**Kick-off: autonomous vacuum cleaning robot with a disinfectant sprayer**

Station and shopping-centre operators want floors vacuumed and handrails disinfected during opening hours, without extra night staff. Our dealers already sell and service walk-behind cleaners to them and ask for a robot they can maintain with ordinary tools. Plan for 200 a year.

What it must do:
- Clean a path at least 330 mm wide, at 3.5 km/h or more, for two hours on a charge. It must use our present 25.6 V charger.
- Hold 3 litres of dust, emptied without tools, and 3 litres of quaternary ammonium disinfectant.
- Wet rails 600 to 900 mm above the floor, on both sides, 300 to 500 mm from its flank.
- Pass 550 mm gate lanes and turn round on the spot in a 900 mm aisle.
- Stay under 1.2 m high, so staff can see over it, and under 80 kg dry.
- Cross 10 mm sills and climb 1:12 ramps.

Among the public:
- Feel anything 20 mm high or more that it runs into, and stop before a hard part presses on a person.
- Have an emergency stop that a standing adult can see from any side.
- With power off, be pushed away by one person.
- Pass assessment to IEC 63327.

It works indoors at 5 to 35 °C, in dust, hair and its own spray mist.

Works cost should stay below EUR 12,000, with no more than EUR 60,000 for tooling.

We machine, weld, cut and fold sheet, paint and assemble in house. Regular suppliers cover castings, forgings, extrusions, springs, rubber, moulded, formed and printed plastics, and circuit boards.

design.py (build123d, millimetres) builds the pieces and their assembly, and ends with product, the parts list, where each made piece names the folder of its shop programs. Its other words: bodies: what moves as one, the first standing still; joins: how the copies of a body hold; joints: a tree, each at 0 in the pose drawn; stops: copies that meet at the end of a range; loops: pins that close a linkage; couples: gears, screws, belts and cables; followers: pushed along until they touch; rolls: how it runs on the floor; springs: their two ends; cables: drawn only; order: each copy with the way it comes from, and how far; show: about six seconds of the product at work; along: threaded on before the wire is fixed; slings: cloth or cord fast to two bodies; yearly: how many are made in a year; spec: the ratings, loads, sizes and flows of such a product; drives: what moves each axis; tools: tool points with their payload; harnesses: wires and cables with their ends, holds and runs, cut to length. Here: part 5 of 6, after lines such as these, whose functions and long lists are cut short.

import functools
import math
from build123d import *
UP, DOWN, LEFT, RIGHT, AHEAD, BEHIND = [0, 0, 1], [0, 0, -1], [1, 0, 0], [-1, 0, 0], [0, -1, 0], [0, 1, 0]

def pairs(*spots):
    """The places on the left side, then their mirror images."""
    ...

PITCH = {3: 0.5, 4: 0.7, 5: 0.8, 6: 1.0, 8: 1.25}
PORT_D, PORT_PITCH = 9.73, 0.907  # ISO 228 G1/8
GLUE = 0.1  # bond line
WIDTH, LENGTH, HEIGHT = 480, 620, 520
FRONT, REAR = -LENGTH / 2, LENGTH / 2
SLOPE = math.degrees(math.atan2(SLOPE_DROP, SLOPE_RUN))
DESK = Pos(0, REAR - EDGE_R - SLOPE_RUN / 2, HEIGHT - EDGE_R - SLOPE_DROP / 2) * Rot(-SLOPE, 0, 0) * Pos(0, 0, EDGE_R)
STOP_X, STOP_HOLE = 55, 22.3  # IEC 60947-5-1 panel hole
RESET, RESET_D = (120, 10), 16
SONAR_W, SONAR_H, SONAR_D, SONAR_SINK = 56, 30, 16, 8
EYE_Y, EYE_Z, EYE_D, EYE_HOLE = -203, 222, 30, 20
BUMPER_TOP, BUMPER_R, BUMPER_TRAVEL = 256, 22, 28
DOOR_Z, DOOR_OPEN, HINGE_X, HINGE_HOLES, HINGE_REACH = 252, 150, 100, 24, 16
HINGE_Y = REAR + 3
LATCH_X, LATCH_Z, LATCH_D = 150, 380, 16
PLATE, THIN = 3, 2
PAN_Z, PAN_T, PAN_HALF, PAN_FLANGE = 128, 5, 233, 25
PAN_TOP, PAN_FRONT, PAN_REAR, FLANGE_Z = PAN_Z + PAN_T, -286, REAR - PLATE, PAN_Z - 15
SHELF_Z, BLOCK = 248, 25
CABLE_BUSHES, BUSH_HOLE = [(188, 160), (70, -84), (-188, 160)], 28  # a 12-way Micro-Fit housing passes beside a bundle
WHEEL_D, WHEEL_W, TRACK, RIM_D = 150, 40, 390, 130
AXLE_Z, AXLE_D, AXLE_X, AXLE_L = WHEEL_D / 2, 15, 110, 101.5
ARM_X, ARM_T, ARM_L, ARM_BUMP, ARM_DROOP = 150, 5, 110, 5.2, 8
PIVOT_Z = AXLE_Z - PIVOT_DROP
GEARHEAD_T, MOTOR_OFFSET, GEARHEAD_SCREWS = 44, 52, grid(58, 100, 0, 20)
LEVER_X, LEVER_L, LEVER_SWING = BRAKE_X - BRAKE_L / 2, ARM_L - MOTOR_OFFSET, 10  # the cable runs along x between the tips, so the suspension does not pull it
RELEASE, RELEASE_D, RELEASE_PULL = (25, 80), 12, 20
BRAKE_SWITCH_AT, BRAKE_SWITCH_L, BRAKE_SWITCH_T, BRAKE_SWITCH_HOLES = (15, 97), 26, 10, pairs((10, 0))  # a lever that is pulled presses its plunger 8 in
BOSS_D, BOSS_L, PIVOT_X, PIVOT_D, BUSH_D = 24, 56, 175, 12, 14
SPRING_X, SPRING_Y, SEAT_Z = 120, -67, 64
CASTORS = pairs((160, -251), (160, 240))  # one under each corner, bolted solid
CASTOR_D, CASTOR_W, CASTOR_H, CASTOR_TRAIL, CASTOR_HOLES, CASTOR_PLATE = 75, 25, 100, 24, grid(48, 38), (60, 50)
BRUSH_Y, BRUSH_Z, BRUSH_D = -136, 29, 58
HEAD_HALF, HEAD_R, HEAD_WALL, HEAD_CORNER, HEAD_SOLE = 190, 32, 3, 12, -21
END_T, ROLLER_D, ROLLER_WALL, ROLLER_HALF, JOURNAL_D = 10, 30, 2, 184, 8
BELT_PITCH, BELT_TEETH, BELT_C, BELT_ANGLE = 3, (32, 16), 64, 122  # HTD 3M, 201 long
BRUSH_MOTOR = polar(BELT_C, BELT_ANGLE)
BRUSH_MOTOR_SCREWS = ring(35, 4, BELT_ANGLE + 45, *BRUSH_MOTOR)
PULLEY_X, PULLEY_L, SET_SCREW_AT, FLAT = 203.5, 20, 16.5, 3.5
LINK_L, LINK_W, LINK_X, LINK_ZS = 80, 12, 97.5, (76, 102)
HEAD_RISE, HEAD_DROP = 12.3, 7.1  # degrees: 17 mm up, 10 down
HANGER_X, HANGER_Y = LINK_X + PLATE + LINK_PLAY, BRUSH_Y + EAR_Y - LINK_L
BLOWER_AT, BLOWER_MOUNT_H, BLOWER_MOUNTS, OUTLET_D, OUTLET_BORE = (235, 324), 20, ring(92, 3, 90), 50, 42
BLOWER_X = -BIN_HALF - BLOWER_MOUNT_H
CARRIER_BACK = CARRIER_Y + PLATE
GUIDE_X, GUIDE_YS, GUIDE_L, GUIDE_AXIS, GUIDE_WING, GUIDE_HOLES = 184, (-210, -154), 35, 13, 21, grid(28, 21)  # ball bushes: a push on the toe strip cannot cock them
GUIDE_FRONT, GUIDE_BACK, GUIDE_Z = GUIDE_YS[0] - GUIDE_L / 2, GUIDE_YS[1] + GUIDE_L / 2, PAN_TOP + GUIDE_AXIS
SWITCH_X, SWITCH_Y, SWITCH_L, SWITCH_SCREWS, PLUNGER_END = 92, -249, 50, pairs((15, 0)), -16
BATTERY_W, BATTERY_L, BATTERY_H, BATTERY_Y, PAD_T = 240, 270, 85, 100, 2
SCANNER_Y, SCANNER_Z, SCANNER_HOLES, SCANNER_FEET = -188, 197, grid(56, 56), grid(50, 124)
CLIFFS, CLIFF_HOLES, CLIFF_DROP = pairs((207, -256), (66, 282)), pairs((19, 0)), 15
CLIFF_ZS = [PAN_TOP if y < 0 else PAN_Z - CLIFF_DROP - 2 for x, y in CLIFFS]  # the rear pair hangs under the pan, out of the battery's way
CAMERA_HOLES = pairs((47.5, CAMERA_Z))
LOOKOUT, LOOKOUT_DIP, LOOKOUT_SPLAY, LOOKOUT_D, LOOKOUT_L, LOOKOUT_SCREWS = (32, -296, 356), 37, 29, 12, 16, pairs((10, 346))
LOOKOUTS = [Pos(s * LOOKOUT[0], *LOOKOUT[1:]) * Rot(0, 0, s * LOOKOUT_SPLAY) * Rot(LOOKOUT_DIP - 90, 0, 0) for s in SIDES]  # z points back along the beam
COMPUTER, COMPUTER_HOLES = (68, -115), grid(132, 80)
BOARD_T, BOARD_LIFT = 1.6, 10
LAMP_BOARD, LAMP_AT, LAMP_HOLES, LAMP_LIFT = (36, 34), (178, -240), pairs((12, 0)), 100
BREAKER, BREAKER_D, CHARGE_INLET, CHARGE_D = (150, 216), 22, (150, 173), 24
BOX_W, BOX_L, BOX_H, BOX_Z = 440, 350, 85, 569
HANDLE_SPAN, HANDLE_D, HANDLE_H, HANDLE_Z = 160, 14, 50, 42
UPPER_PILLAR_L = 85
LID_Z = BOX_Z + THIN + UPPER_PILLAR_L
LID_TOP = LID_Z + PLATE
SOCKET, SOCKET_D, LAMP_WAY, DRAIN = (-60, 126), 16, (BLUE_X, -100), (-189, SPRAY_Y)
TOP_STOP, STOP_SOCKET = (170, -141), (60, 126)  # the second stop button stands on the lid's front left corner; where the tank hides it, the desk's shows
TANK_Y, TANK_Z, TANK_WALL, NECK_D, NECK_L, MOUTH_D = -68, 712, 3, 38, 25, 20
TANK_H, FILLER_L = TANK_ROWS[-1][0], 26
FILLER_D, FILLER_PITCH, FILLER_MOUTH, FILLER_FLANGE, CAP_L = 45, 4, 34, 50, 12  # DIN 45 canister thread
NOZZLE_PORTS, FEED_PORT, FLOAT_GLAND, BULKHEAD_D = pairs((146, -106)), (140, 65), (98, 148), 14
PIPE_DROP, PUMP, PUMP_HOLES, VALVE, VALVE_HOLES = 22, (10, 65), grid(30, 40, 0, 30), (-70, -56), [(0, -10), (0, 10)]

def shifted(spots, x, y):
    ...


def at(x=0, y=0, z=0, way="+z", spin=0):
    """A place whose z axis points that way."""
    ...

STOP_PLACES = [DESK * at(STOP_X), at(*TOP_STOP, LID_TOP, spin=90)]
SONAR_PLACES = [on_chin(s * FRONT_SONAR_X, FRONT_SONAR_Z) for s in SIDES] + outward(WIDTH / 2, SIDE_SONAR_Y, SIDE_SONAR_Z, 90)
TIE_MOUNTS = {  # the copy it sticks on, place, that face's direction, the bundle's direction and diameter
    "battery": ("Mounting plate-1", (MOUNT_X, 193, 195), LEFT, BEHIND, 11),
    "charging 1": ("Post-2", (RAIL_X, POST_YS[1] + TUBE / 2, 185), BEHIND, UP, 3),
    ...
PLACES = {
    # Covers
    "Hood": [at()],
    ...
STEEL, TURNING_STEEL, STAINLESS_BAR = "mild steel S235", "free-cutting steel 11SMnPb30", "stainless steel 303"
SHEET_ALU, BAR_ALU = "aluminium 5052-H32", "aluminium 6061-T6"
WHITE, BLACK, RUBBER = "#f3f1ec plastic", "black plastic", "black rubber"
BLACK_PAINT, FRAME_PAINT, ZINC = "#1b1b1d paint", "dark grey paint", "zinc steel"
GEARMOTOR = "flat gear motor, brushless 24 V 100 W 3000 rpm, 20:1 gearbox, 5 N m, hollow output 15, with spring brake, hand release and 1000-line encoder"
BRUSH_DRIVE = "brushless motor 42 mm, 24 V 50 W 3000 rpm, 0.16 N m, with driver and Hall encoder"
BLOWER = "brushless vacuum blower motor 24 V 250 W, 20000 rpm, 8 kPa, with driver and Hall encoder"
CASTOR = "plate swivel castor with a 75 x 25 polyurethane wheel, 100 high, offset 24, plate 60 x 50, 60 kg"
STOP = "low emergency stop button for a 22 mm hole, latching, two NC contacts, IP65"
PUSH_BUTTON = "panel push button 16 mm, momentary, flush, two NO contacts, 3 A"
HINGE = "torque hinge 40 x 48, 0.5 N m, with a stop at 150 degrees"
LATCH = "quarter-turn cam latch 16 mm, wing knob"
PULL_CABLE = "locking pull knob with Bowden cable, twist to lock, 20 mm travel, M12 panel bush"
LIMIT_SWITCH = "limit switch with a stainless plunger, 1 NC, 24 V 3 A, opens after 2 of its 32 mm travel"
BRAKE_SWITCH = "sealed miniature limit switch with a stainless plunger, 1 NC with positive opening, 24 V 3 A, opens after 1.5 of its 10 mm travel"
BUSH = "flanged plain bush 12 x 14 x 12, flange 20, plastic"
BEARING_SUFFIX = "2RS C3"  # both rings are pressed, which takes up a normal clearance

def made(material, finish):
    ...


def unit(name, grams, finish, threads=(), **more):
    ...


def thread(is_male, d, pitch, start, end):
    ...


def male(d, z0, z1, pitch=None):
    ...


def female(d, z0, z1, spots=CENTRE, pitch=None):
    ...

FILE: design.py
def standoff(d, length, stud):
    threads = male(d, -stud, 0) + female(d, length - min(2.4 * d, length - 3), length)
    return unit(f"male-female hexagon standoff M{d} x {length} + {stud}, steel", round(0.019 * d * d * length, 1), ZINC, threads)


def rubber_mount(d, height, thread_d, stud):
    threads = male(thread_d, -stud, 0) + female(thread_d, height - thread_d - 2, height)
    return unit(f"rubber buffer mount {d} x {height} M{thread_d}, stud {stud} mm and tapped hole", d - 5, RUBBER, threads)


def pulley(teeth, grams):
    threads = [thread(False, 4, PITCH[4], (0, JOURNAL_D / 2, SET_SCREW_AT), (0, 9, SET_SCREW_AT))]
    return unit(f"timing pulley HTD 3M, {teeth} teeth, 9 mm belt, bore 8", grams, "aluminium", threads)


PORT_STUD = male(PORT_D, -6, 0, PORT_PITCH)
PUMP_PORT = [thread(False, PORT_D, PORT_PITCH, (13, 0, -PIPE_DROP), (21, 0, -PIPE_DROP))]
CLINCH_NUT = {"bought": "CLINCH M4"}
RIVET_NUT = unit("blind rivet nut M4, flat head, sheet 0.5-3, steel", 1.4, ZINC, female(4, -10, -5.5))

# The nets on the boards' plugs, from pin 1 on
WHEEL_PLUG = ["VWHEEL", "VWHEEL", "VSAFE", "HOLD1", "GO1", "FIELD1", "CANH", "GND", "GND", "GND", "HOLD2", "GO2", "FIELD2", "CANL"]
BLOWER_PLUG = ["VBLOWER", "VBLOWER", None, "BLOWER_PWM", "GND", "GND", None, "BLOWER_FG"]
BRUSH_PLUG = ["VBRUSH", "BRUSH_PWM", "GND", "BRUSH_FG"]
SENSED = ["HOLD1", "HOLD2", "GO1", "GO2", "OSSD1", "VMID", "VMOT"]
TRUNK_PLUG = ["+5V", "GND", "+12V", "VSPRAY", "GND", "CANH", "CANL", "BLOWER_PWM", "BLOWER_FG", "BRUSH_PWM", "BRUSH_FG", "RUN", "INHIBIT", *(f"SENSE_{net}" for net in SENSED)]
STOP_PLUG = ["VSAFE", "LOOP1", "VSAFE", "LOOP2", "LOOP1", "SET1", "LOOP2", "SET2"]
SAFETY_PLUG = ["OSSD1", "GO1", "OSSD2", "GO2", "VSAFE", "GND", "OSSD1", "OSSD2", "FIELD1", "FIELD2"]
CHARGE_PLUG = ["CANH", "CANL", "GND", "INHIBIT"]
RANGE_PLUG = [net for k in range(6) for net in ("+5V", "GND", f"RANGE{k + 1}")]
LOOKOUT_PLUG = [net for k in range(2) for net in ("+5V", "GND", f"LOOKOUT{k + 1}")]
SPRAYER_PLUG = ["VSPRAY", "GND", "PUMP", "VALVE", "LEVEL"]

PIECES = {
    # Covers
    "Hood": made("ABS", WHITE),
    "Chin": made("ABS", WHITE),
    "Left side panel": made("ABS", WHITE),
    "Right side panel": made("ABS", WHITE),
    "Bumper cover": made("ABS", "#1f1e1c plastic"),
    "Service door": made("ABS", WHITE),
    "Rear panel": made(SHEET_ALU, "#f3f1ec paint"),
    "Battery hatch": made(SHEET_ALU, "#f3f1ec paint"),
    "Battery hatch nut": CLINCH_NUT,
    "Battery hatch screw": {"bought": "ISO7380 M4x10"},
    "Corner lens": made("resin", "#d5dae6 plastic"),
    "Window bezel": made("PA12", BLACK),
    "Camera window": made("acrylic", "#5c4a3a plastic"),
    "Sonar bezel": made("PA12", "#e2e0da plastic"),
    "Sonar": unit("ultrasonic range sensor 16 mm, 40 kHz, 5 V", 12, BLACK),
    "Side sensor": unit("infrared wall sensor 20 mm, 5 V", 12, BLACK),
    "Chin plug": unit("hole plug 20 mm, flat head 24, panel 0.8 to 3.2", 1.3, WHITE, material="nylon", flexible=True),
    "Vent grille": made("PA12", BLACK),
    "Aerial": unit("stub aerial 2.4 and 5 GHz with coax lead, self-adhesive", 15, BLACK),
    "Cover block": made("ABS", WHITE),
    "Panel tab": made("ABS", WHITE),
    "Panel edge": made("ABS", WHITE),
    "Skirt screw": unit("coin-slot pan head screw M4 x 35, head 12, steel, painted white", 5, "#f3f1ec paint", male(4, -35, 0)),
    "Chin screw": {"bought": "ISO7380 M4x35"},
    "Hood screw": {"bought": "ISO7380 M4x8"},
    "Rear panel screw": {"bought": "ISO7380 M5x8"},
    "Hinge frame leaf": unit(HINGE, 18, "black steel"),
    "Hinge door leaf": unit(HINGE, 16, "black steel"),
    "Hinge screw": {"bought": "ISO7380 M4x8"},
    "Hinge nut": CLINCH_NUT,
    "Door screw": {"bought": "ISO7380 M4x12"},
    "Door nut": {"bought": "ISO10511 M4"},
    "Latch housing": unit(LATCH, 12, "chrome", male(LATCH_D, -8, 0, 1)),
    "Latch knob": unit(LATCH, 10, "chrome"),
    "Latch cam": unit(LATCH, 10, "chrome"),
    "Latch nut": unit("panel nut M16 x 1", 3, ZINC, female(LATCH_D, 0, 3, pitch=1)),
    "Stop button": unit(STOP, 14, "yellow plastic", male(22, -13, -0.5, 1.5)),
    "Stop button head": unit(STOP, 14, "red plastic"),
    "Stop button nut": unit(STOP, 4, "grey plastic", female(22, 0, 6, pitch=1.5)),
    "Stop button contacts": unit(STOP, 28, "grey plastic"),
    "Reset button": unit(PUSH_BUTTON, 14, "stainless steel", male(RESET_D, -15, 0, 1)),
    "Reset button head": unit(PUSH_BUTTON, 2, "blue plastic"),
    "Reset button nut": unit("panel nut M16 x 1", 3, ZINC, female(RESET_D, 0, 3, pitch=1)),
    "Touch screen": unit("touch screen 4.3 inch, USB, 5 V 2 W, with adhesive gasket", 160, BLACK),
    # Frame
    "Base pan": made(STEEL, FRAME_PAINT),
    "Bottom rail": made(STEEL, FRAME_PAINT),
    "Post": made(STEEL, FRAME_PAINT),
    "Cross tube": made(STEEL, FRAME_PAINT),
    "Nose rail": made(STEEL, FRAME_PAINT),
    "Top rail": made(STEEL, FRAME_PAINT),
    "Top plate": made(STEEL, FRAME_PAINT),
    "Skirt lug": made(STEEL, FRAME_PAINT),
    "Hose saddle": made(STEEL, FRAME_PAINT),
    "Rail rivet nut": RIVET_NUT,
    "Front rivet nut": RIVET_NUT,
    "Side rivet nut": RIVET_NUT,
    "Shelf": made(STEEL, ZINC),
    "Shelf nut": CLINCH_NUT,
    "Shelf screw": {"bought": "ISO7380 M4x16"},
    "Slot floor": made(STEEL, BLACK_PAINT),
    "Bumper cheek": made(STEEL, BLACK_PAINT),
    "Floor standoff": standoff(4, SHELF_Z - PAN_TOP, 6),
    "Slot floor screw": {"bought": "ISO7380 M4x8", "finish": "black steel"},
    "Slot tongue screw": {"bought": "ISO7380 M4x16", "finish": "black steel"},
    "Slot wall": made(SHEET_ALU, "#f3f1ec paint"),
    "Slot wall screw": {"bought": "ISO7380 M4x16"},
    "Upper deck": made(SHEET_ALU, "aluminium"),
    "Deck nut": CLINCH_NUT,
    "Chin nut": CLINCH_NUT,
    "Deck screw": {"bought": "ISO7380 M4x16"},
    "Mounting plate": made(SHEET_ALU, "aluminium"),
    "Mounting plate screw": {"bought": "ISO7380 M4x16"},
    "Cable bush": unit("nylon snap bushing for a 28 mm hole, bore 25, 5 mm panel", 1.8, BLACK, material="nylon", flexible=True),
    # Castors
    "Castor block": made(BAR_ALU, "aluminium"),
    "Castor plate": unit(CASTOR, 86, ZINC),
    "Castor fork": unit(CASTOR, 120, ZINC),
    "Castor wheel": unit(CASTOR, 85, "#3a3a3a plastic"),
    "Castor screw": {"bought": "ISO7380 M6x35"},
    # Drive modules
    "Left arm": made(STEEL, FRAME_PAINT),
    "Right arm": made(STEEL, FRAME_PAINT),
    "Pivot boss": made(STEEL, FRAME_PAINT),
    "Outer pivot bush": unit(BUSH, 1, "grey plastic"),
    "Inner pivot bush": unit(BUSH, 1, "grey plastic"),
    "Pivot fork": made(STEEL, ZINC),
    "Pivot block": made(BAR_ALU, "aluminium"),
    "Pivot fork screw": {"bought": "ISO7380 M5x35"},
    "Pivot pin": made(STAINLESS_BAR, "stainless steel"),
    "Pivot circlip": {"bought": "DIN6799 10"},
    "Suspension spring": made("spring steel", "black steel"),
    "Spring guide": made("acetal (POM)", BLACK),
    "Spring rod": made(TURNING_STEEL, ZINC),
    "Spring rod screw": {"bought": "ISO7380 M5x12"},
    "Spring rod washer": unit("large washer 5.3 x 20 x 2", 4.5, ZINC),
    "Droop stop screw, thread lock": {"bought": "ISO7380 M5x12"},
    "Bump buffer": made("rubber NR", RUBBER),
    "Droop buffer": made("rubber NR", RUBBER),
    "Bearing housing": made(BAR_ALU, "aluminium"),
    "Housing screw": {"bought": "ISO4762 M5x12"},
    "Wheel bearing outer ring": {"bought": "BEARING 6202", "suffix": BEARING_SUFFIX},
    "Wheel bearing inner ring": {"bought": "BEARING 6202", "suffix": BEARING_SUFFIX},
    "Bearing spacer": made(TURNING_STEEL, "steel"),
    "Axle": made("steel C45", "blackened steel"),
    "Axle key": unit("parallel key DIN6885 A 5 x 5 x 14, steel C45", 2.5, "steel"),
    "Hub shim": unit("shim ring DIN 988 15 x 21 x 2", 2.6, "steel"),
    "Wheel hub": made(BAR_ALU, "aluminium"),
    "Tyre": made("TPU", "#3a3a3a plastic"),
    "Hub washer": unit("large washer 6.4 x 24 x 2", 6, ZINC),
    "Hub screw, thread lock": {"bought": "ISO4762 M6x16"},
    "Gearhead": unit(GEARMOTOR, 1350, "aluminium", female(6, -13, 0, GEARHEAD_SCREWS)),
    "Gearhead output": unit(GEARMOTOR, 400, "steel"),
    "Wheel motor": unit(GEARMOTOR, 1200, BLACK_PAINT),
    "Wheel brake": unit(GEARMOTOR, 400, "steel"),
    "Brake lever": unit(GEARMOTOR, 30, ZINC),
    "Wheel encoder": unit(GEARMOTOR, 60, BLACK),
    "Gearhead screw": {"bought": "ISO4762 M6x16"},
    "Release bush": unit(PULL_CABLE, 20, ZINC, male(RELEASE_D, -12, 0, 1)),
    "Release knob": unit(PULL_CABLE, 12, "yellow plastic"),
    "Release nut": unit("panel nut M12 x 1", 2, ZINC, female(RELEASE_D, 0, 3, pitch=1)),
    "Brake switch bracket": made(STEEL, ZINC),
    "Brake bracket screw": {"bought": "ISO7380 M5x8"},
    "Brake switch": unit(BRAKE_SWITCH, 12, BLACK),
    "Brake switch plunger": unit(BRAKE_SWITCH, 2, "stainless steel"),
    "Brake switch screw": {"bought": "ISO4762 M3x16"},
    # Floor head
    "Floor head": made("aluminium 6063-T6", "aluminium"),
    "Head ear": made(BAR_ALU, "aluminium"),
    "Head spigot": made(BAR_ALU, "aluminium"),
    "Drive end plate": made(BAR_ALU, "aluminium"),
    "Idle end plate": made(BAR_ALU, "aluminium"),
    "End plate screw": {"bought": "TAPPING 4.2x25"},
    "End plate stud, thread lock": {"bought": "ROD M4x35"},
    "End plate nut": {"bought": "DIN466 M4"},
    "Head skid": made("acetal (POM)", BLACK),
    "Head skid screw": {"bought": "ISO7380 M3x8"},
    "Head lip": made("rubber NR", RUBBER),
    "Roller tube": made(BAR_ALU, "aluminium"),
    "Bristles": unit("brush sleeve, nylon bristles in four V rows, 62 x 30 x 366", 140, "#b03028 plastic"),
    "Drive stub": made(TURNING_STEEL, "blackened steel"),
    "Roller drive pin": {"bought": "ISO2338 4x30"},
    "Idle stub": made(TURNING_STEEL, "blackened steel"),
    "Roller bearing outer ring": {"bought": "BEARING 608", "suffix": BEARING_SUFFIX},
    "Roller bearing inner ring": {"bought": "BEARING 608", "suffix": BEARING_SUFFIX},
    "Felt seal": made("felt", "grey felt"),
    "Brush motor": unit(BRUSH_DRIVE, 380, BLACK_PAINT, female(3, -8, 0, shifted(BRUSH_MOTOR_SCREWS, -BRUSH_MOTOR[0], -BRUSH_MOTOR[1]))),
    "Brush motor rotor": unit(BRUSH_DRIVE, 140, "steel"),
    "Brush motor screw": {"bought": "ISO4762 M3x16"},
    "Roller pulley": pulley(BELT_TEETH[0], 27),
    "Motor pulley": pulley(BELT_TEETH[1], 9),
    "Pulley set screw": {"bought": "ISO4026 M4x5"},
    "Brush belt": unit("timing belt HTD 3M, 3 mm pitch, 9 wide, endless, 201 long, 67 teeth", 5, RUBBER, material="rubber", flexible=True),
    "Belt guard": made("PA12", BLACK),
    "Belt guard screw": {"bought": "ISO4762 M3x10"},
    "Left hanger": made(STEEL, ZINC),
    "Right hanger": made(STEEL, ZINC),
    "Hanger screw": {"bought": "ISO7380 M5x8"},
    "Link stop screw": {"bought": "ISO4762 M4x10"},
    "Link stop nut": {"bought": "ISO10511 M4"},
    "Head link": made(STEEL, ZINC),
    "Hanger pin": made(STAINLESS_BAR, "stainless steel"),
    "Hanger pin clip": {"bought": "DIN6799 5"},
    "Head pin": made(STAINLESS_BAR, "stainless steel"),
    "Head pin clip": {"bought": "DIN6799 5"},
    # Air path
    "Suction hose": unit("stretch suction hose 38 mm, polyurethane on a wire helix, 600 long", 170, "grey plastic", material="TPU", flexible=True),
    "Hose cuff": unit("soft hose cuff 38 mm, polyurethane", 12, BLACK, material="TPU", flexible=True),
    "Hose clip": unit("worm-drive hose clip 32 to 50, 9 wide", 18, "stainless steel"),
    "Hose tie": unit("nylon cable tie 200 x 4.8", 1.2, BLACK, material="nylon", flexible=True),
    "Dust chamber": made(SHEET_ALU, "aluminium"),
    "Dust chamber floor": made(SHEET_ALU, "aluminium"),
    "Drawer guide": made(SHEET_ALU, "aluminium"),
    "Bag drawer": made(SHEET_ALU, "aluminium"),
    "Collar holder": made("PA12", BLACK),
    "Collar holder nut": CLINCH_NUT,
    "Collar holder screw": {"bought": "ISO7380 M4x10"},
    "Inlet elbow": made("PA12", BLACK),
    "Inlet elbow screw": {"bought": "TAPPING 4.2x16"},
    "Outlet tube": made(BAR_ALU, "aluminium"),
    "Dust chamber screw": {"bought": "ISO7380 M4x8"},
    "Dust lid nut": CLINCH_NUT,
    "Dust lid gasket": made("foam", "black foam"),
    "Dust lid": made("acrylic", "clear"),
    "Dust lid screw": unit("knurled thumb screw M4 x 12", 5, BLACK, male(4, -12, 0)),
    "Dust bag": unit("nonwoven dust bag 3.5 l with a 60 x 60 card collar for a 38 mm inlet", 45, "white fabric", material="fabric"),
    "Fine filter": unit("pleated fine filter cassette 150 x 76 x 24, with a lip-sealed 42 mm spigot", 70, "white plastic"),
    "Blower": unit(BLOWER, 1050, "aluminium", female(4, -11, 0, BLOWER_MOUNTS)),
    "Blower impeller": unit(BLOWER, 250, "aluminium"),
    "Blower gasket": made("foam", "black foam"),
    "Blower mount": rubber_mount(15, BLOWER_MOUNT_H, 4, 10),
    "Blower screw": {"bought": "ISO7380 M4x6"},
    "Muffler": made("ABS", "grey plastic"),
    "Muffler lining": made("foam", "black foam"),
    "Muffler collar": made("foam", "black foam"),
    "Muffler screw": {"bought": "TAPPING 4.2x16"},
    # Bumper
    "Bumper carrier": made(SHEET_ALU, BLACK_PAINT),
    "Bumper nut": CLINCH_NUT,
    "Bumper standoff": standoff(4, 10, 6),
    "Bumper cover screw": {"bought": "ISO7380 M4x8", "finish": "black steel"},
    "Toe strip": made("aluminium 6061-T4", "aluminium"),
    "Toe rubber": made("rubber EPDM", RUBBER),
    "Toe strip screw, thread lock": {"bought": "ISO7380 M4x8"},
    "Bumper guide": unit("housed linear ball bush 10, block 40 x 35 x 26, 372 N", 92, "aluminium", material="aluminium"),
    "Bumper guide screw": {"bought": "ISO4762 M4x25"},
    "Bumper pin": made("hardened shaft steel", "steel"),
    "Bumper pin screw, thread lock": {"bought": "ISO7380 M5x12"},
    "Bumper pin washer": unit("large washer 5.3 x 24 x 2", 6.5, ZINC),
    "Bumper stop screw": {"bought": "ISO7380 M5x12"},
    "Bumper spring seat": {"bought": "ISO7089 M10"},
    "Bumper spring": made("spring steel", "black steel"),
    "Bumper buffer": unit("rubber buffer with stud 20 x 10, M6 x 15", 8.5, RUBBER, male(6, -15, 0)),
    "Bumper switch": unit(LIMIT_SWITCH, 30, BLACK),
    "Bumper switch plunger": unit(LIMIT_SWITCH, 6, "stainless steel"),
    "Bumper switch screw": {"bought": "ISO7380 M4x16"},
    # Electrics
    "Battery tray": made(STEEL, ZINC),
    "Battery pad": made("felt", "grey felt"),
    "Battery": unit("LiFePO4 battery pack 25.6 V 42 Ah, with handle, protection board (BMS), CAN gauge, thermistor, 30 A slow fuse and a charge port with 15 A fuse",
                    10800, "#2a5caa plastic"),
    "Battery clamp": made(STEEL, ZINC),
    "Clamp pad": made("foam", "black foam"),
    "Battery clamp screw": {"bought": "ISO7380 M5x10"},
    "Main switch": unit("battery isolator switch with 30 A circuit breaker, 48 V DC, 22 mm bush", 110, "red plastic", male(BREAKER_D, 0, 9, 1)),
    "Main switch nut": unit("panel nut M22 x 1", 6, ZINC, female(BREAKER_D, 0, 4, pitch=1)),
    "Charge inlet": unit("charging socket, 2 poles and an inhibit pin, 30 V 20 A, M24 panel thread", 35, BLACK, male(CHARGE_D, -12, 0, 1)),
    "Charge inlet nut": unit("panel nut M24 x 1", 7, ZINC, female(CHARGE_D, 0, 4, pitch=1)),
    "Scanner bracket": made(STEEL, ZINC),
    "Scanner bracket screw": {"bought": "ISO7380 M5x8"},
    "Laser scanner": unit("laser scanner 270 degrees, 24 V 6 W, Ethernet, two protective outputs, two field inputs", 800, BLACK, female(4, 0, 8, SCANNER_HOLES)),
    "Scanner screw": {"bought": "ISO7380 M4x8"},
    "Cliff sensor": unit("infrared cliff sensor 40 to 300 mm, 5 V", 5, BLACK),
    "Cliff sensor standoff": standoff(3, CLIFF_DROP, 4),
    "Cliff sensor screw": {"bought": "ISO7380 M3x6"},
    "Depth camera": unit("3D depth camera 124 x 29 x 26, USB, 5 V 3 W", 120, "dark grey paint", female(4, 0, 7, [(x, 0) for x, z in CAMERA_HOLES])),
    "Camera screw": {"bought": "ISO7380 M4x8"},
    "Lookout holder": made("PA12", BLACK),
    "Lookout sensor": unit("time-of-flight cliff sensor 12 mm, 0.1 to 2 m, 100 Hz, 5 V, with leads", 4, BLACK),
    "Lookout screw": {"bought": "TAPPING 4.2x16"},
    "Computer": unit("fanless mapping computer with radio, 24 V 18 W, takes 9 to 36 V", 1100, "dark grey paint"),
    "Computer screw": {"bought": "ISO7380 M4x8"},
    "Cooling fan": unit("axial fan 60 x 60 x 25, 12 V 2 W, 38 m3/h", 60, BLACK),
    "Fan screw": {"bought": "ISO4762 M4x30"},
    "Wheel driver": unit("dual brushless motor driver 24 V, 2 x 15 A, two brake outputs, CAN, own logic supply, with a two-channel safety module "
                         "(torque off, safe direction, field outputs)", 320, BLACK_PAINT),
    "Wheel driver screw": {"bought": "ISO4762 M3x6"},
    "Power board": made("FR4", "green plastic"),
    "Power board standoff": standoff(3, BOARD_LIFT, 3),
    "Power board screw": {"bought": "ISO4762 M3x6"},
    "Control board": made("FR4", "green plastic"),
    "Control board standoff": standoff(3, BOARD_LIFT, 3),
    "Control board screw": {"bought": "ISO4762 M3x6"},
    "Lamp board": made("FR4", "green plastic"),
    "Lamp board standoff": standoff(3, LAMP_LIFT, 3),
    "Lamp board screw": {"bought": "ISO4762 M3x6"},
    "Tie mount": unit("self-adhesive cable tie mount 13 x 13", 0.3, "white plastic"),
    # Sprayer
    "Lower pillar": standoff(6, 50, 8),
    "Upper pillar": standoff(6, UPPER_PILLAR_L, 14),
    "Plinth gasket": made("foam", "black foam"),
    "Lead collar": made("ABS", WHITE),
    "Plinth": made(SHEET_ALU, BLACK_PAINT),
    "Blue lamp": unit("LED light bar, blue, 12 V 1 W, self-adhesive flange", 12, "#3440ff plastic"),
    "Sprayer box": made(SHEET_ALU, BLACK_PAINT),
    "Box side": made(SHEET_ALU, BLACK_PAINT),
    "Box screw": {"bought": "ISO7380 M4x6"},
    "Box nut": CLINCH_NUT,
    "Push handle": unit("bow handle, aluminium 14, 160 centres, M6", 95, BLACK_PAINT, female(6, 0, 14, pairs((HANDLE_SPAN / 2, 0)))),
    "Push handle screw": {"bought": "ISO7380 M6x12"},
    "Sprayer socket": unit("sealed M12 panel socket, 5 poles, with leads, M16 thread", 20, "steel", male(SOCKET_D, -12, 0, 1)),
    "Stop socket": unit("sealed M12 panel socket, 4 poles, B-coded, with leads, M16 thread", 20, "steel", male(SOCKET_D, -12, 0, 1)),
    "Sprayer socket nut": unit("panel nut M16 x 1", 3, ZINC, female(SOCKET_D, 0, 3, pitch=1)),
    "Drip tray": made("PVC", "grey plastic"),
    "Drain tube": made("PVC", "grey plastic"),
    "Sprayer lid": made(SHEET_ALU, BLACK_PAINT),
    "Lid gasket": made("foam", "black foam"),
    "Sprayer lid screw": {"bought": "ISO7380 M6x12", "finish": "black steel"},
    "Tank stand": made(STAINLESS_BAR, "stainless steel"),
    "Tank stand screw": {"bought": "ISO7380 M5x12"},
    "Tank seal": unit("EPDM tank grommet for a 20 mm hole, 20 x 15, 3 mm wall", 2.2, RUBBER, material="rubber EPDM"),
    "Tank": made("HDPE", "#ecece8 plastic"),
    "Filler neck": unit("HDPE spin-weld filler neck DIN 45", 15, "#ecece8 plastic", male(FILLER_D, FILLER_L - CAP_L - FILLER_PITCH, FILLER_L, FILLER_PITCH), material="HDPE"),
    "Tank stay": made("stainless steel 304", BLACK_PAINT),
    "Tank stay screw": {"bought": "ISO7380 M4x8"},
    "Tank yoke": made("PA12", BLACK),
    "Yoke insert": {"bought": "INSERT M4x8"},
    "Yoke screw": unit("knurled thumb screw M4 x 10", 5, BLACK, male(4, -10, 0)),
    "Guard hoop": made("stainless steel 304", BLACK_PAINT),
    "Hoop screw": unit("knurled thumb screw M4 x 12", 5, BLACK, male(4, -12, 0)),
    "Tank cap": unit("vented screw cap DIN 45, ribbed, PP", 11, "#55555a plastic", female(FILLER_D, -CAP_L, 0, pitch=FILLER_PITCH), material="PP"),
    "Float switch": unit("float level switch, PP stem 200 long, push-in head for a 15 mm grommet", 20, BLACK),
    "Float socket": unit("sealed M8 panel socket, 3 poles, with leads, M14 thread", 12, "steel", male(BULKHEAD_D, -12, 0, 1)),
    "Nozzle post": made(STAINLESS_BAR, "stainless steel"),
    "Nozzle post screw": {"bought": "ISO7380 M6x12"},
    "Spray nozzle": unit("misting nozzle on a lance, with check valve, G1/8, 30 ml/min at 4 bar, PP", 14, BLACK, PORT_STUD),
    "Push-in fitting": unit("push-in fitting G1/8, 6 mm tube, straight, 10 bar, stainless", 12, "stainless steel", PORT_STUD),
    "Bulkhead elbow": unit("push-in bulkhead elbow, 6 mm tube, M14, PP", 10, BLACK, male(BULKHEAD_D, -12, 0, 1)),
    "Bulkhead nut": unit("panel nut M14 x 1", 3, ZINC, female(BULKHEAD_D, 0, 4, pitch=1)),
    "Pump": unit("diaphragm pump, brushless, 24 V 10 W, 80 ml/min at 4 bar, with relief valve, PP and EPDM", 280, "grey plastic", female(4, -7, 0, PUMP_HOLES) + PUMP_PORT),
    "Strainer": unit("line strainer 100 mesh, G1/8 to 6 mm tube, PP", 20, "white plastic", PORT_STUD),
    "Spray valve": unit("solenoid valve 2/2, closed at rest, 24 V 4 W, with outlet tee, PP and EPDM", 150, BLACK, female(4, -7, 0, VALVE_HOLES)),
    "Pump and valve screw": {"bought": "ISO7380 M4x8", "finish": "black steel"},
    "Sprayer board": made("FR4", "green plastic"),
    "Sprayer board standoff": standoff(3, BOARD_LIFT, 3),
    "Sprayer board screw": {"bought": "ISO4762 M3x6"},
}


# ---------------------------------------------------------------- bodies, joints and joins

DESK_OUT = [0, math.sin(math.radians(SLOPE)), math.cos(math.radians(SLOPE))]
DESK_IN = [-v for v in DESK_OUT]
HANDS = (("left", 1, 1), ("right", 2, -1))  # name, number of its copies, sign of x
CASTOR_NAMES = [f"{hand} {end} castor" for hand, n, s in HANDS for end in ("front", "rear")]
LINKS = [(f"{hand} {level} link", s * (LINK_X + PLATE / 2), z) for hand, n, s in HANDS for level, z in zip(("lower", "upper"), LINK_ZS)]


def every(*names):
    """All copies of the pieces named; the name of a copy or a group stands for itself."""
    return [copy for name in names for copy in ([f"{name}-{k + 1}" for k in range(len(PLACES[name]))] if name in PLACES else [name])]


def share(n, *names, of=2):
    """The n-th share of each piece's copies: 1 is the left side, 2 the right."""
    return [copy for name in names for copy in every(name)[(n - 1) * len(PLACES[name]) // of:n * len(PLACES[name]) // of]]


def join(how, these, those):
    """Joins the copies one to one, or in equal shares where the second list is shorter."""
    these, those = (every(x) if isinstance(x, str) else x for x in (these, those))
    return [[a, those[k * len(those) // len(these)], how] for k, a in enumerate(these)]


def hinge(name, on, moves, where, axis=LEFT, **more):
    return {"name": name, "type": "hinge", "on": on, "moves": moves, "at": list(where), "axis": axis, **more}


def slide(name, on, where, axis, travel, **more):
    return {"name": name, "type": "slide", "on": on, "moves": name, "at": list(where), "axis": axis, "range": travel, **more}


BLOCKS = every("Cover block")
SIDE_BLOCKS = {n: [*BLOCKS[2 * n - 2:2 * n], f"Panel tab-{n}"] for n in (1, 2)}

bodies = {
    "frame": ["Base pan-1"],
    "head": every("Floor head", "Head ear", "Head spigot", "Drive end plate", "Idle end plate", "End plate screw", "End plate stud, thread lock", "End plate nut",
                  "Head skid", "Head skid screw", "Head lip", "Roller bearing outer ring", "Felt seal", "Brush motor", "Brush motor screw", "Brush belt", "Belt guard",
                  "Belt guard screw", "Head pin", "Head pin clip", "Hose cuff-2", "Hose clip-2"),
    "brush": every("Roller tube", "Bristles", "Drive stub", "Roller drive pin", "Idle stub", "Roller bearing inner ring", "Roller pulley", "Pulley set screw-1"),
    "brush rotor": every("Brush motor rotor", "Motor pulley", "Pulley set screw-2"),
    "impeller": every("Blower impeller"),
    "bumper": every("Bumper carrier", "Bumper cover", "Bumper nut", "Bumper standoff", "Bumper cover screw", "Toe strip", "Toe rubber", "Toe strip screw, thread lock",
                    "Bumper pin", "Bumper pin screw, thread lock", "Bumper pin washer", "Bumper stop screw"),
    "door": every("Service door", "Hinge door leaf", "Door screw", "Door nut", "Latch housing", "Latch nut"),
    "latch": every("Latch knob", "Latch cam"),
    "stop button": ["Stop button head-1"],
    "top stop button": ["Stop button head-2"],
    "reset button": every("Reset button head"),
    "brake release": every("Release knob"),
    "tank cap": every("Tank cap"),
    **{name: [f"Head link-{k + 1}"] for k, (name, x, z) in enumerate(LINKS)},
}
# The rotors of wheel motors, fan and pump, the valve's core and the float move inside their units and have no joints
joints = [
    # The head lies on the floor by its own weight and follows it
    hinge("head float", "frame", LINKS[0][0], (LINKS[0][1], HANGER_Y, LINKS[0][2]), range=[-HEAD_DROP, HEAD_RISE], holds_by="load"),
    hinge("head level", LINKS[0][0], "head", (LINKS[0][1], HANGER_Y + LINK_L, LINKS[0][2])),
    *(hinge(name, "frame", name, (x, HANGER_Y, z)) for name, x, z in LINKS[1:]),
    hinge("brush", "head", "brush", (0, BRUSH_Y, BRUSH_Z)),
    hinge("brush rotor", "head", "brush rotor", (HEAD_HALF, BRUSH_Y + BRUSH_MOTOR[0], BRUSH_Z + BRUSH_MOTOR[1])),
    hinge("blower", "frame", "impeller", (BLOWER_X - 60, *BLOWER_AT)),
    slide("bumper", "frame", (GUIDE_X, GUIDE_YS[0], GUIDE_Z), BEHIND, [0, BUMPER_TRAVEL]),
    hinge("door", "frame", "door", (0, HINGE_Y, DOOR_Z), RIGHT, range=[0, DOOR_OPEN], after={"latch": 90}, holds_by=["Hinge frame leaf-1", "Hinge door leaf-1"]),
    hinge("latch", "door", "latch", (LATCH_X, REAR, LATCH_Z), BEHIND, range=[0, 90], holds_by=["Latch housing-1", "Latch cam-1"]),
    slide("stop button", "frame", (DESK * at(STOP_X)).position, DESK_IN, [0, 5], holds_by=["Stop button-1", "Stop button head-1"]),
    slide("top stop button", "frame", (*TOP_STOP, LID_TOP), DOWN, [0, 5], holds_by=["Stop button-2", "Stop button head-2"]),
    slide("reset button", "frame", (DESK * at(*RESET)).position, DESK_IN, [0, 2.5]),
    slide("brake release", "frame", (RELEASE[0], REAR, RELEASE[1]), BEHIND, [0, RELEASE_PULL], holds_by=["Release bush-1", "Release knob-1"]),
    {"name": "tank cap", "type": "screw", "on": "frame", "moves": "tank cap", "at": [0, TANK_Y, TANK_Z + TANK_H + FILLER_L - CAP_L / 2], "axis": UP, "pitch": FILLER_PITCH,
     "range": [0, 360 * CAP_L / FILLER_PITCH], "comes_out": True},
]
stops = [
    {"joint": "head float", "at": HEAD_RISE, "between": ["Head link-1", "Link stop screw-1"]},
    {"joint": "head float", "at": -HEAD_DROP, "between": ["Head link-2", "Link stop screw-1"]},
    {"joint": "bumper", "at": 0, "between": ["Bumper pin washer-1", "Bumper guide-2"]},
    {"joint": "bumper", "at": BUMPER_TRAVEL, "between": ["Bumper carrier-1", "Bumper buffer-1"]},
    {"joint": "door", "at": 0, "between": ["Service door-1", "Dust chamber-1"]},
    {"joint": "door", "at": DOOR_OPEN, "between": ["Hinge door leaf-1", "Hinge frame leaf-1"]},
]
drives = [
    {"joint": "brush", "by": ["Brush motor-1", "Brush motor rotor-1"], "rated": 0.3, "peak": 0.6, "speed": 9000},  # at the roller, behind the 2:1 belt
    {"joint": "blower", "by": ["Blower-1", "Blower impeller-1"], "rated": 0.1, "peak": 0.2, "speed": 120000},
]
couples = [{"follows": "brush rotor", "drive": "brush", "between": ["Motor pulley-1", "Roller pulley-1"], "belt": "Brush belt-1"}]
# One Bowden cable frees both brakes: its sheath pushes the left lever, and its wire pulls the right one
SHEATH = [["frame", [RELEASE[0], REAR - 42, RELEASE[1]], AHEAD], ["frame", [LEVER_X + 24, ARM_L + 24, AXLE_Z - 10], AHEAD],
          ["left brake lever", [LEVER_X + 1.5, ARM_L, AXLE_Z], RIGHT]]
cables = [
    {"d": 5, "finish": BLACK, "through": SHEATH},
    {"d": 1.5, "finish": "steel", "through": [["brake release", [RELEASE[0], REAR - 32, RELEASE[1]], AHEAD], *SHEATH, ["right brake lever", [-LEVER_X, ARM_L, AXLE_Z], RIGHT]]},
]
springs, followers = [], []
for hand, n, s in HANDS:
    arm, wheel, lever, plunger, interlock = (f"{hand} {name}" for name in ("arm", "wheel", "brake lever", "bumper switch", "brake switch"))
    arm_plate = f"{hand.title()} arm-1"
    bodies[arm] = [arm_plate] + share(n, "Pivot boss", "Outer pivot bush", "Inner pivot bush", "Bearing housing", "Housing screw", "Wheel bearing outer ring", "Gearhead",
                                      "Wheel motor", "Wheel brake", "Wheel encoder", "Gearhead screw")
    bodies[wheel] = share(n, "Axle", "Axle key", "Wheel bearing inner ring", "Bearing spacer", "Hub shim", "Wheel hub", "Tyre", "Hub washer",
                          "Hub screw, thread lock", "Gearhead output")
    bodies[lever], bodies[plunger], bodies[interlock] = share(n, "Brake lever"), share(n, "Bumper switch plunger"), share(n, "Brake switch plunger")
    joints += [hinge(f"{hand} suspension", "frame", arm, (s * PIVOT_X, ARM_L, PIVOT_Z), RIGHT, range=[-ARM_DROOP, ARM_BUMP]),
               hinge(wheel, arm, wheel, (s * TRACK / 2, 0, AXLE_Z)),
               hinge(lever, arm, lever, (s * LEVER_X, MOTOR_OFFSET, AXLE_Z), [0, 0, s], range=[0, LEVER_SWING]),
               slide(plunger, "frame", (s * SWITCH_X, SWITCH_Y, PAN_TOP + 6), BEHIND, [-0.5, BUMPER_TRAVEL + 0.5]),
               slide(interlock, "frame", (s * BRAKE_SWITCH_AT[0], BRAKE_SWITCH_AT[1], AXLE_Z), [-s, 0, 0], [-0.5, 10.5])]
    # The range ends where the buffers are met; the bump buffer has room to give a third of its length, 2.2 degrees more
    stops += [{"joint": f"{hand} suspension", "at": ARM_BUMP, "between": [arm_plate, f"Bump buffer-{n}"]},
              {"joint": f"{hand} suspension", "at": -ARM_DROOP, "between": [arm_plate, f"Droop buffer-{n}"]}]
    drives.append({"joint": wheel, "by": [f"Gearhead-{n}", f"Gearhead output-{n}"], "rated": 5, "peak": 10, "speed": 846, "brake": True})
    springs += [{"copy": f"Suspension spring-{n}", "from": ["frame", [s * SPRING_X, SPRING_Y, PAN_Z]], "to": [arm, [s * SPRING_X, SPRING_Y, SEAT_Z]]},
                {"copy": f"Bumper spring-{n}", "from": ["frame", [s * GUIDE_X, GUIDE_FRONT - 2, GUIDE_Z]], "to": ["bumper", [s * GUIDE_X, CARRIER_BACK, GUIDE_Z]]}]
    followers += [{"joint": plunger, "between": [f"Bumper switch plunger-{n}", "Bumper carrier-1"], "toward": -1},
                  {"joint": interlock, "between": [f"Brake switch plunger-{n}", f"Brake lever-{n}"], "toward": -1}]
    couples.append({"follows": lever, "drive": "brake release", "ratio": LEVER_SWING / RELEASE_PULL, "cable": True})
for k, (name, (x, y)) in enumerate(zip(CASTOR_NAMES, CASTORS)):
    bodies[f"{name} fork"], bodies[f"{name} wheel"] = [f"Castor fork-{k + 1}"], [f"Castor wheel-{k + 1}"]
    joints += [hinge(f"{name} swivel", "frame", f"{name} fork", (x, y, CASTOR_H - 8), UP),
               hinge(f"{name} wheel", f"{name} fork", f"{name} wheel", (x, y + CASTOR_TRAIL, CASTOR_D / 2))]

joins = [
    # MIG welds
    *join("weld", "Bottom rail", "Base pan"), *join("weld", "Post", "Bottom rail"), *join("weld", "Post", "Top rail"), *join("weld", "Top rail", "Top plate"),
    *join("weld", "Cross tube", share(1, "Post")), *join("weld", "Cross tube", share(2, "Post")), *join("weld", "Nose rail", ["Post-1", "Post-3"]),
    *join("weld", every("Skirt lug", "Hose saddle"), "Base pan"), *join("weld", "Pivot boss", ["Left arm-1", "Right arm-1"]), *join("weld", "Bumper cheek", "Slot floor"),
    # TIG welds
    *join("weld", every("Head ear", "Head spigot"), "Floor head"), *join("weld", every("Dust chamber floor", "Outlet tube"), "Dust chamber"),
    *join("weld", "Drawer guide", "Dust chamber floor"),
    # Threads in tube and thin sheet
    *join("crimp", "Rail rivet nut", 2 * every("Cross tube") + 2 * ["Cross tube-1"] + 3 * ["Nose rail-1"] + 3 * ["Nose rail-2"]),
    *join("crimp", "Front rivet nut", ["Post-1", "Post-3"]), *join("crimp", "Side rivet nut", share(1, "Post")),
    *join("press", "Shelf nut", "Shelf"), *join("press", every("Deck nut", "Chin nut"), "Upper deck"), *join("press", "Hinge nut", "Rear panel"),
    *join("press", "Bumper nut", "Bumper carrier"), *join("press", "Box nut", "Box side"), *join("press", "Dust lid nut", "Dust chamber floor"),
    *join("press", "Battery hatch nut", "Rear panel"), *join("press", "Collar holder nut", "Bag drawer"),
    # Running gear
    *join("press", "Outer pivot bush", "Pivot boss"), *join("press", "Inner pivot bush", "Pivot boss"),
    *join("press", "Wheel bearing outer ring", "Bearing housing"), *join("press", "Wheel bearing inner ring", "Axle"), *join("overmould", "Tyre", "Wheel hub"),
    *join("press", "Bump buffer", "Spring rod"), *join("press", "Droop buffer", "Spring rod"),
    # Floor head and air path
    *join("press", "Roller bearing outer ring", every("Drive end plate", "Idle end plate")), *join("press", "Roller bearing inner ring", every("Drive stub", "Idle stub")),
    *join("press", "Roller drive pin", "Drive stub"), *join("glue", "Bristles", "Roller tube"), *join("glue", "Felt seal", every("Drive end plate", "Idle end plate")),
    *join("glue", "Hose cuff", "Suction hose"), *join("clamp", "Hose clip", "Hose cuff"), *join("press", "Hose cuff", every("Inlet elbow", "Head spigot")),
    *join("tie", "Hose tie", "Hose saddle"), *join("tie", "Hose tie", "Suction hose"),
    *join("press", every("Dust bag", "Fine filter"), every("Inlet elbow", "Outlet tube")),  # pushed on by hand and held by their rubber lips
    *join("glue", "Dust lid gasket", "Dust lid"), *join("glue", "Blower gasket", "Blower"), *join("glue", every("Muffler lining", "Muffler collar"), every("Muffler", "Shelf")),
    # Covers and fittings: solvent cement for ABS on ABS; elastic adhesive, or the part's own adhesive pad, for the rest
    *join("glue", every("Corner lens", "Vent grille", "Aerial", "Touch screen", "Lead collar", "Plinth gasket"), "Hood"), *join("glue", "Camera window", "Window bezel"),
    *join("glue", [*BLOCKS[4:], "Window bezel-1", *share(1, "Sonar bezel")], "Chin"), *join("glue", "Sonar", "Sonar bezel"),

    *join("glue", "Lookout sensor", "Lookout holder"),
    *(j for hand, n, s in HANDS for j in join("glue", [*SIDE_BLOCKS[n], f"Panel edge-{n}", f"Sonar bezel-{n + 2}", f"Side sensor-{n}"], f"{hand.title()} side panel")),
    *join("glue", "Panel edge", BLOCKS[:4:2]), *join("glue", "Toe rubber", "Toe strip"), *join("glue", "Battery pad", "Battery tray"), *join("glue", "Clamp pad", "Battery clamp"),
    *join("snap", "Cable bush", "Base pan"), *join("snap", "Chin plug", "Chin"), *join("glue", "Tie mount", [on for on, *place in TIE_MOUNTS.values()]),
    # Sprayer
    *join("glue", "Blue lamp", "Plinth"), *join("glue", every("Sprayer box", "Drain tube"), "Drip tray"),
    *join("press", "Yoke insert", "Tank yoke"),  # melted in
    *join("weld", "Filler neck", "Tank"), *join("press", "Float switch", ["Tank seal-2"]), *join("glue", "Lid gasket", "Sprayer lid"),
]


# ---------------------------------------------------------------- wiring and hoses
# VBAT     25.6 V, 24 A on 6 mm2: battery with 30 A fuse, 30 A main switch, power board (Battery). The charger feeds the pack's own port; its plug
#          grounds INHIBIT, which holds the power relays open. The pack's gauge is on the CAN bus (Charging).
# VMOT     VBAT behind two power relays in series, precharged before they close. The controller reads the point between them and finds a welded one.
#   VWHEEL   15 A fuse: power stage of the wheel driver (Wheel driver); it feeds both motors and brakes (Wheel motors)
#   VBLOWER  15 A fuse: blower, 10 A, with speed input and tacho (Blower)
#   VBRUSH    5 A fuse: brush motor, 2 A, with speed input and tacho (Front)
#   VSPRAY    2 A fuse: sprayer board (Trunk, Sprayer lead, Sprayer socket); it switches pump and valve and reads the float
# VLOGIC   25.6 V, 3 A fuse: computer (Trunk), which feeds camera and screen by USB, and:
#   VSAFE   1.5 A fuse: scanner, stop loops, and the wheel driver's logic with Hall sensors and encoders, which stay on through every stop
#   +12V      2 A converter: lamps and fan on the control board's outputs
#   +5V       2 A converter: control board (Trunk), sonars, cliff, lookout and side sensors (Sonars, Range, Lookouts)
# Emergency stop: each of two loops runs through both stop buttons and the switch at one brake's release lever. When one opens, its HOLD falls, and with
#   it a power relay and the driver's torque. They come back only when the buttons are out, the brakes are on and the reset button is pressed (Stop, Top stop).
# Protective stop: each scanner output runs through one bumper switch to the driver, as GO1 and GO2 (Front). While either is low, the driver brakes with
#   its motors, sets the brakes and allows no motion. The robot stands until its way is clear, and sounds the control board's buzzer before it goes on.
#   Nothing watches the rear, so the driver bars backward travel at all times: the robot turns on the spot. It picks the scanner's field by speed, on FIELD1 and FIELD2.

ROUND_TIES = {  # ties round a standoff, hoop or stay: copy, middle of the bundle, its direction
    "left lamp": ("Lamp board standoff-2", (166, -236, 395), UP),
    "right lamp": ("Lamp board standoff-4", (-166, -236, 395), UP),
    "hoop": ("Guard hoop-1", (87.7, TANK_Y, 952), [0, 0.9, -0.44]),
    "stay": ("Tank stay-1", (73, TANK_Y, 762), [0.23, 0, 0.973]),
}
HOLDS = {
    **{name: {"tie": f"Tie mount-{k + 1}", "at": list(Vector(spot) + Vector(out) * (3.7 + d / 2)), "along": along}
       for k, (name, (on, spot, out, along, d)) in enumerate(TIE_MOUNTS.items())},
    **{name: {"tie": on, "at": list(spot), "along": along} for name, (on, spot, along) in ROUND_TIES.items()},
}
FRAME_WIRED, PACK_WIRED, LID_WIRED = "Rear panel screw-1", "Battery clamp screw-3", "Push-in fitting-3"  # the steps after which the harnesses are laid
COLOURS = ("white", "yellow", "green", "blue", "grey", "violet", "orange", "brown")
MOTOR_PLUG = ["U", "V", "W", "BRAKE+", "BRAKE-", "+5V", "GND", "HALL_U", "HALL_V", "HALL_W", "ENC_A", "ENC_B"]


def header(board, number):
    return {"board": f"{board} board-1", "ref": f"J{number}"}


def plug(on, by, where, out, **more):
    return {"on": on, "by": by, "at": list(where), "out": list(out), **more}


def wires(start, end, nets, size="AWG26", amps=0.05, first=1, heavy=None):
    """One wire a net, from pin first of start and pin 1 of end onward; heavy gives some nets their own size and current."""
    laid = []
    for k, net in enumerate(nets):
        if net:
            gauge, load = (heavy or {}).get(net, (size, amps))
            colour = "black" if net.endswith("GND") else "red" if net[0] in "+V" else COLOURS[k % len(COLOURS)]
            laid.append([net, f"{start}.{first + k}", f"{end}.{k + 1}", f"{gauge} {colour}", load])
    return laid


def braided(*via):
    return {"via": list(via), "cover": "braid"}


def harness(name, ends, runs, laid=(), after=FRAME_WIRED, **more):
    stations = [station for run in runs for station in (run["via"] if isinstance(run, dict) else run) if isinstance(station, str)]
    return {"name": name, "after": after, "ends": ends, "holds": {s: HOLDS[s] for s in stations if s not in ends}, "runs": runs, "wires": list(laid), **more}


def loom(name, a, b, via, nets, after=FRAME_WIRED, **sizes):
    return harness(name, {"a": a, "b": b}, [braided("a", *via, "b") if len(nets) > 4 else ["a", *via, "b"]], wires("a", "b", nets, **sizes), after)


def cable(name, kind, d, a, b, via, after=FRAME_WIRED, **more):
    return harness(name, {"a": a, "b": b}, [["a", *via, "b"]], after=after, cables=[{"kind": kind, "d": d, "from": "a", "to": "b", **more}])


def hose(name, a, b, via, after=LID_WIRED):
    return cable(name, "black PU hose 6x4", 6, plug(a[0], "fitting", *a[1:]), plug(b[0], "fitting", *b[1:]), via, after)


def sonar_plug(n):
    back = Plane(SONAR_PLACES[n - 1] * at(z=-SONAR_SINK - 16, way="-z"))
    return plug(f"Sonar-{n}", "JST PH 3", back.origin, back.z_dir)


def lookout_lead(n):
    back = Plane(LOOKOUTS[n - 1] * at(z=LOOKOUT_L))
    return plug(f"Lookout sensor-{n}", "lead", back.origin, back.z_dir)


def cliff_plug(n):
    x, y = CLIFFS[n - 1]
    return plug(f"Cliff sensor-{n}", "JST PH 3", (x, y - math.copysign(7, y), CLIFF_ZS[n - 1] + 8), AHEAD if y > 0 else BEHIND, row=LEFT, keyed="a label")


def computer_plug(by, x, z, out):
    return plug("Computer-1", by, (x, COMPUTER[1] + 55 * out[1], z), out, row=LEFT)


def stop_plug(n):
    side = Plane(STOP_PLACES[n - 1] * at(19, 0, -36, "+x"))
    return plug(f"Stop button contacts-{n}", "JST XH 4", side.origin, side.z_dir)


def stop_loop(hand, n):
    """From the power board through the button on the desk, the button on the sprayer and one brake's switch, and back."""
    a, b = 2 * n - 1, 2 * n
    legs = [("VSAFE", f"board.{a}", f"stop button.{a}", "red"), (f"DESK{n}", f"stop button.{b}", f"socket.{a}", "orange"),
            (f"TOP{n}", f"socket.{b}", f"{hand} brake.1", "violet"), (f"LOOP{n}", f"{hand} brake.2", f"board.{b}", "yellow")]
    return [[net, start, end, f"AWG24 {colour}", 0.05] for net, start, end, colour in legs]


BATTERY_REAR, BATTERY_PLUG_X, PIPE_Z = BATTERY_Y + BATTERY_L / 2, 60, LID_Z - PIPE_DROP

harnesses = [
    harness("Battery",
            {"pack": plug("Battery-1", "XT90", (BATTERY_PLUG_X, BATTERY_REAR, 206), BEHIND, row=LEFT), "board": header("Power", 1),
             "in": plug("Main switch-1", "ferrule", (BREAKER[0] - 9, PAN_REAR - 40, BREAKER[1] - 10), AHEAD),
             "out": plug("Main switch-1", "ferrule", (BREAKER[0] + 9, PAN_REAR - 40, BREAKER[1] + 10), AHEAD)},
            [["pack", 140, [90, 280, 204], [130, 238, 204], "in"], ["pack", 185, [90, 280, 196], [135, 245, 190], [170, 225, 192], "battery"], ["out", 81, "battery"],
             ["battery", 64, [178, 170, 218], "board"]],
            [["VBAT", "pack.2", "in.1", "6 mm2 silicone red", 24], ["VBAT", "out.1", "board.2", "6 mm2 silicone red", 24],
             ["GND", "pack.1", "board.1", "6 mm2 silicone black", 24]], PACK_WIRED),
    harness("Charging",
            {"pack": plug("Battery-1", "XT60", (BATTERY_PLUG_X, BATTERY_REAR, 180), BEHIND, row=LEFT),
             "gauge": plug("Battery-1", "JST XH 3", (BATTERY_PLUG_X, BATTERY_REAR, 158), BEHIND, row=LEFT),
             "inlet": plug("Charge inlet-1", "solder", (CHARGE_INLET[0], REAR - 22, CHARGE_INLET[1]), AHEAD, pitch=7, row=LEFT), "board": header("Power", 9)},
            [["pack", 140, [85, 275, 178], [135, 255, 174], "inlet"], ["inlet", 130, [152, 200, 163], "charging 1"],
             ["gauge", 175, [90, 260, 158], [130, 235, 160], [146, 192, 161], "charging 1"],
             ["charging 1", 95, "charging 2", 110, [160, 206, 300], [195, 208, 308], "board"]],
            wires("pack", "inlet", ["GND", "VCHARGE"], "AWG14", 10) + wires("board", "gauge", CHARGE_PLUG[:3]) + [["INHIBIT", "board.4", "inlet.3", "AWG26 blue", 0.01]],
            PACK_WIRED),
    loom("Wheel driver", header("Power", 2), plug("Wheel driver-1", "Mini-Fit 2x7", (183, 90, 224), BEHIND, row=LEFT), [105, [218, 110, 255], [200, 125, 228]], WHEEL_PLUG,
         size="AWG24", heavy=dict.fromkeys(("VWHEEL", "GND"), ("AWG16", 5))),
    harness("Wheel motors",
            {**{f"{hand} motor": plug(f"Wheel motor-{n}", "lead", (s * 78, MOTOR_OFFSET + 40, AXLE_Z), BEHIND) for hand, n, s in HANDS},
             **{hand: plug("Wheel driver-1", "Micro-Fit 2x6", (180, 90, 197 - 8 * s), BEHIND, row=LEFT, keyed="a blanked key each") for hand, n, s in HANDS}},
            [braided("left motor", 125, [80, 135, 85], "motors 2"), braided("right motor", 135, [-72, 140, 90], "motors 1", 145, "motors 2"),
             braided("motors 2", 155, [170, 160, 108], [*CABLE_BUSHES[0], PAN_TOP], [182, 165, 170], "motors 3"), ["motors 3", 45, "left"], ["motors 3", 50, "right"]],
            [w for hand, n, s in HANDS for w in wires(hand, f"{hand} motor", [f"M{n}_{net}" for net in MOTOR_PLUG], amps=0.3,
            heavy={f"M{n}_{net}": ("AWG20", 4.5) for net in "UVW"})]),
    loom("Blower", header("Power", 3), plug("Blower-1", "lead", (BLOWER_X - 68, BLOWER_AT[0] - 35, BLOWER_AT[1]), AHEAD),
         [125, [220, 165, 255], [212, 205, 238], "blower 4", 105, "blower 3", 105, "blower 2", 105, "blower 1", 190, [-175, 182, 240], [-206, 165, 290]], BLOWER_PLUG, size="AWG24",
         heavy=dict.fromkeys(("VBLOWER", "GND"), ("AWG16", 5))),
    harness("Front",
            {"drive": header("Power", 4), "safety": header("Power", 8),
             "brush": plug("Brush motor-1", "lead", (130, BRUSH_Y + BRUSH_MOTOR[0] + 21, BRUSH_Z + BRUSH_MOTOR[1]), BEHIND),
             "scanner": plug("Laser scanner-1", "M12 8", (40, SCANNER_Y + 18, SCANNER_Z + 20), LEFT),
             **{hand: plug(f"Bumper switch-{n}", "JST XH 2", (s * SWITCH_X, SWITCH_Y + SWITCH_L / 2, PAN_TOP + 7), BEHIND, row=LEFT) for hand, n, s in HANDS}},
            [["drive", 145, [212, 60, 255], [214, 10, 212], "front 1"], ["safety", 170, [208, 42, 290], [214, 20, 226], [208, -5, 212], "front 1"],
             ["front 1", 100, [156, -25, 185], "front 2", 60, "front 3"],
             braided("front 2", 250, [125, -95, 165], [80, -86, 158], [*CABLE_BUSHES[1], PAN_Z], [88, -96, 100], [125, -112, 92], "brush"),
             ["front 3", 125, [130, -165, 200], "scanner"],
             ["front 3", 130, [105, -175, 155], "left"], ["front 3", 165, [100, -160, 165], [55, -185, 152], "front 4", 65, "front 5", 85, [-75, -198, 145], "right"]],
            wires("drive", "brush", BRUSH_PLUG, heavy=dict.fromkeys(("VBRUSH", "GND"), ("AWG20 flex", 2))) + wires("safety", "left", SAFETY_PLUG[:2])
            + wires("safety", "right", SAFETY_PLUG[2:4], first=3) + wires("safety", "scanner", SAFETY_PLUG[4:], amps=0.25, first=5)),
    harness("Stop",
            {"board": header("Power", 7), "stop button": stop_plug(1), "socket": plug("Stop socket-1", "M12 4", (*STOP_SOCKET, BOX_Z - 10), DOWN, keyed="B-coding"),
             "reset": plug("Reset button-1", "JST PH 4", (DESK * at(RESET[0] + RESET_D / 2 - 1, RESET[1], -21)).position, LEFT),
             **{f"{hand} brake": plug(f"Brake switch-{n}", "JST PH 2", (s * BRAKE_SWITCH_AT[0], BRAKE_SWITCH_AT[1], AXLE_Z + 14), UP, row=LEFT, keyed="a label")
                for hand, n, s in HANDS}},
            [["board", 70, [198, 187, 380], "stop"], ["stop", 165, [160, 200, 455], "stop button"], ["stop", 135, [172, 215, 455], "reset"],
             ["stop", 130, [160, 184, 445], [120, 155, 436], "top stop", 160, [45, 160, 450], "socket"],
             ["stop", 185, [172, 176, 440], [170, 142, 432], [152, 144, 410], "brakes 4", 145, "brakes 3", 175, [165, 142, 160], [192, 154, PAN_TOP], [180, 178, 108], "brakes 2",
              115, [95, 176, 110], "brakes 1"],
             ["brakes 1", 75, [18, 120, 114], "left brake"], ["brakes 1", 100, [-10, 120, 114], "right brake"]],
            [w for hand, n, s in HANDS for w in stop_loop(hand, n)] + wires("board", "reset", STOP_PLUG[4:], "AWG24", first=5)),
    harness("Trunk",
            {"power": header("Power", 5), "supply": header("Power", 6), "control": header("Control", 1), "input": header("Control", 4), "sonar": sonar_plug(3),
             "computer": computer_plug("Micro-Fit 2", 90, 342, BEHIND)},
            [["power", 65, [198, 56, 362], "trunk 1"], ["supply", 65, [202, 62, 378], "trunk 1"], ["trunk 1", 95, [165, 0, 355], "trunk 2", 105, "trunk 3"],
             ["trunk 2", 65, "computer"],
             ["trunk 3", 150, [0, -35, 352], [-20, -85, 372], "control"], ["trunk 3", 160, [0, -40, 345], [-10, -110, 364], "input"],
             ["trunk 1", 90, [172, 45, 398], "left sonar", 125, [182, 150, 425], "sonar"]],
            wires("power", "control", TRUNK_PLUG, heavy=dict.fromkeys(("+5V", "+12V", "VSPRAY", "GND"), ("AWG24", 1)))
            + wires("supply", "computer", ["VLOGIC", "GND"], "AWG20", 0.9) + wires("input", "sonar", ["+5V", "GND", "SONAR3"])),
    harness("Range",
            {"board": header("Control", 2), "input": header("Control", 5), "sonar": sonar_plug(4), **{f"sensor {n}": cliff_plug(n) for n in range(1, 5)},
             **{f"sensor {n + 4}": plug(f"Side sensor-{n}", "JST PH 3", (s * (WIDTH / 2 + GLUE - 18), EYE_Y, EYE_Z), [-s, 0, 0]) for hand, n, s in HANDS}},
            [["board", 90, [-138, -120, 364], "range 1"], ["input", 110, [-142, -148, 360], "range 1"],
             ["range 1", 145, [-162, -15, 370], "post 3", 170, [-175, 110, 425], "sonar"],
             ["range 1", 140, [-166, 10, 338], "post 1", 110, "post 2", 95, [-162, 10, 168], "range 2", 135, "range 3", 95, [-128, -184, 158], "range 4", 145, "range 5",
             100, "range 6"],
             ["range 6", 120, [195, -192, 168], [210, -220, 158], "sensor 1"], ["range 3", 125, [-185, -192, 168], [-210, -220, 158], "sensor 3"],
             ["range 6", 140, [195, -170, 195], "sensor 5"],
             ["range 3", 165, [-165, -215, 195], "sensor 6"],
             ["post 2", 100, [-167, 50, 160], "range 7", 170, [-186, 140, 148], [*CABLE_BUSHES[2], PAN_Z], [-170, 178, 112], "range 8", 120, "range 9", 80, "sensor 4"],
             ["range 9", 130, [20, 240, 120], "sensor 2"]],
            [w for k in range(6) for w in wires("board", f"sensor {k + 1}", RANGE_PLUG[3 * k:3 * k + 3], first=3 * k + 1)] + wires("input", "sonar",
            ["+5V", "GND", "SONAR4"])),
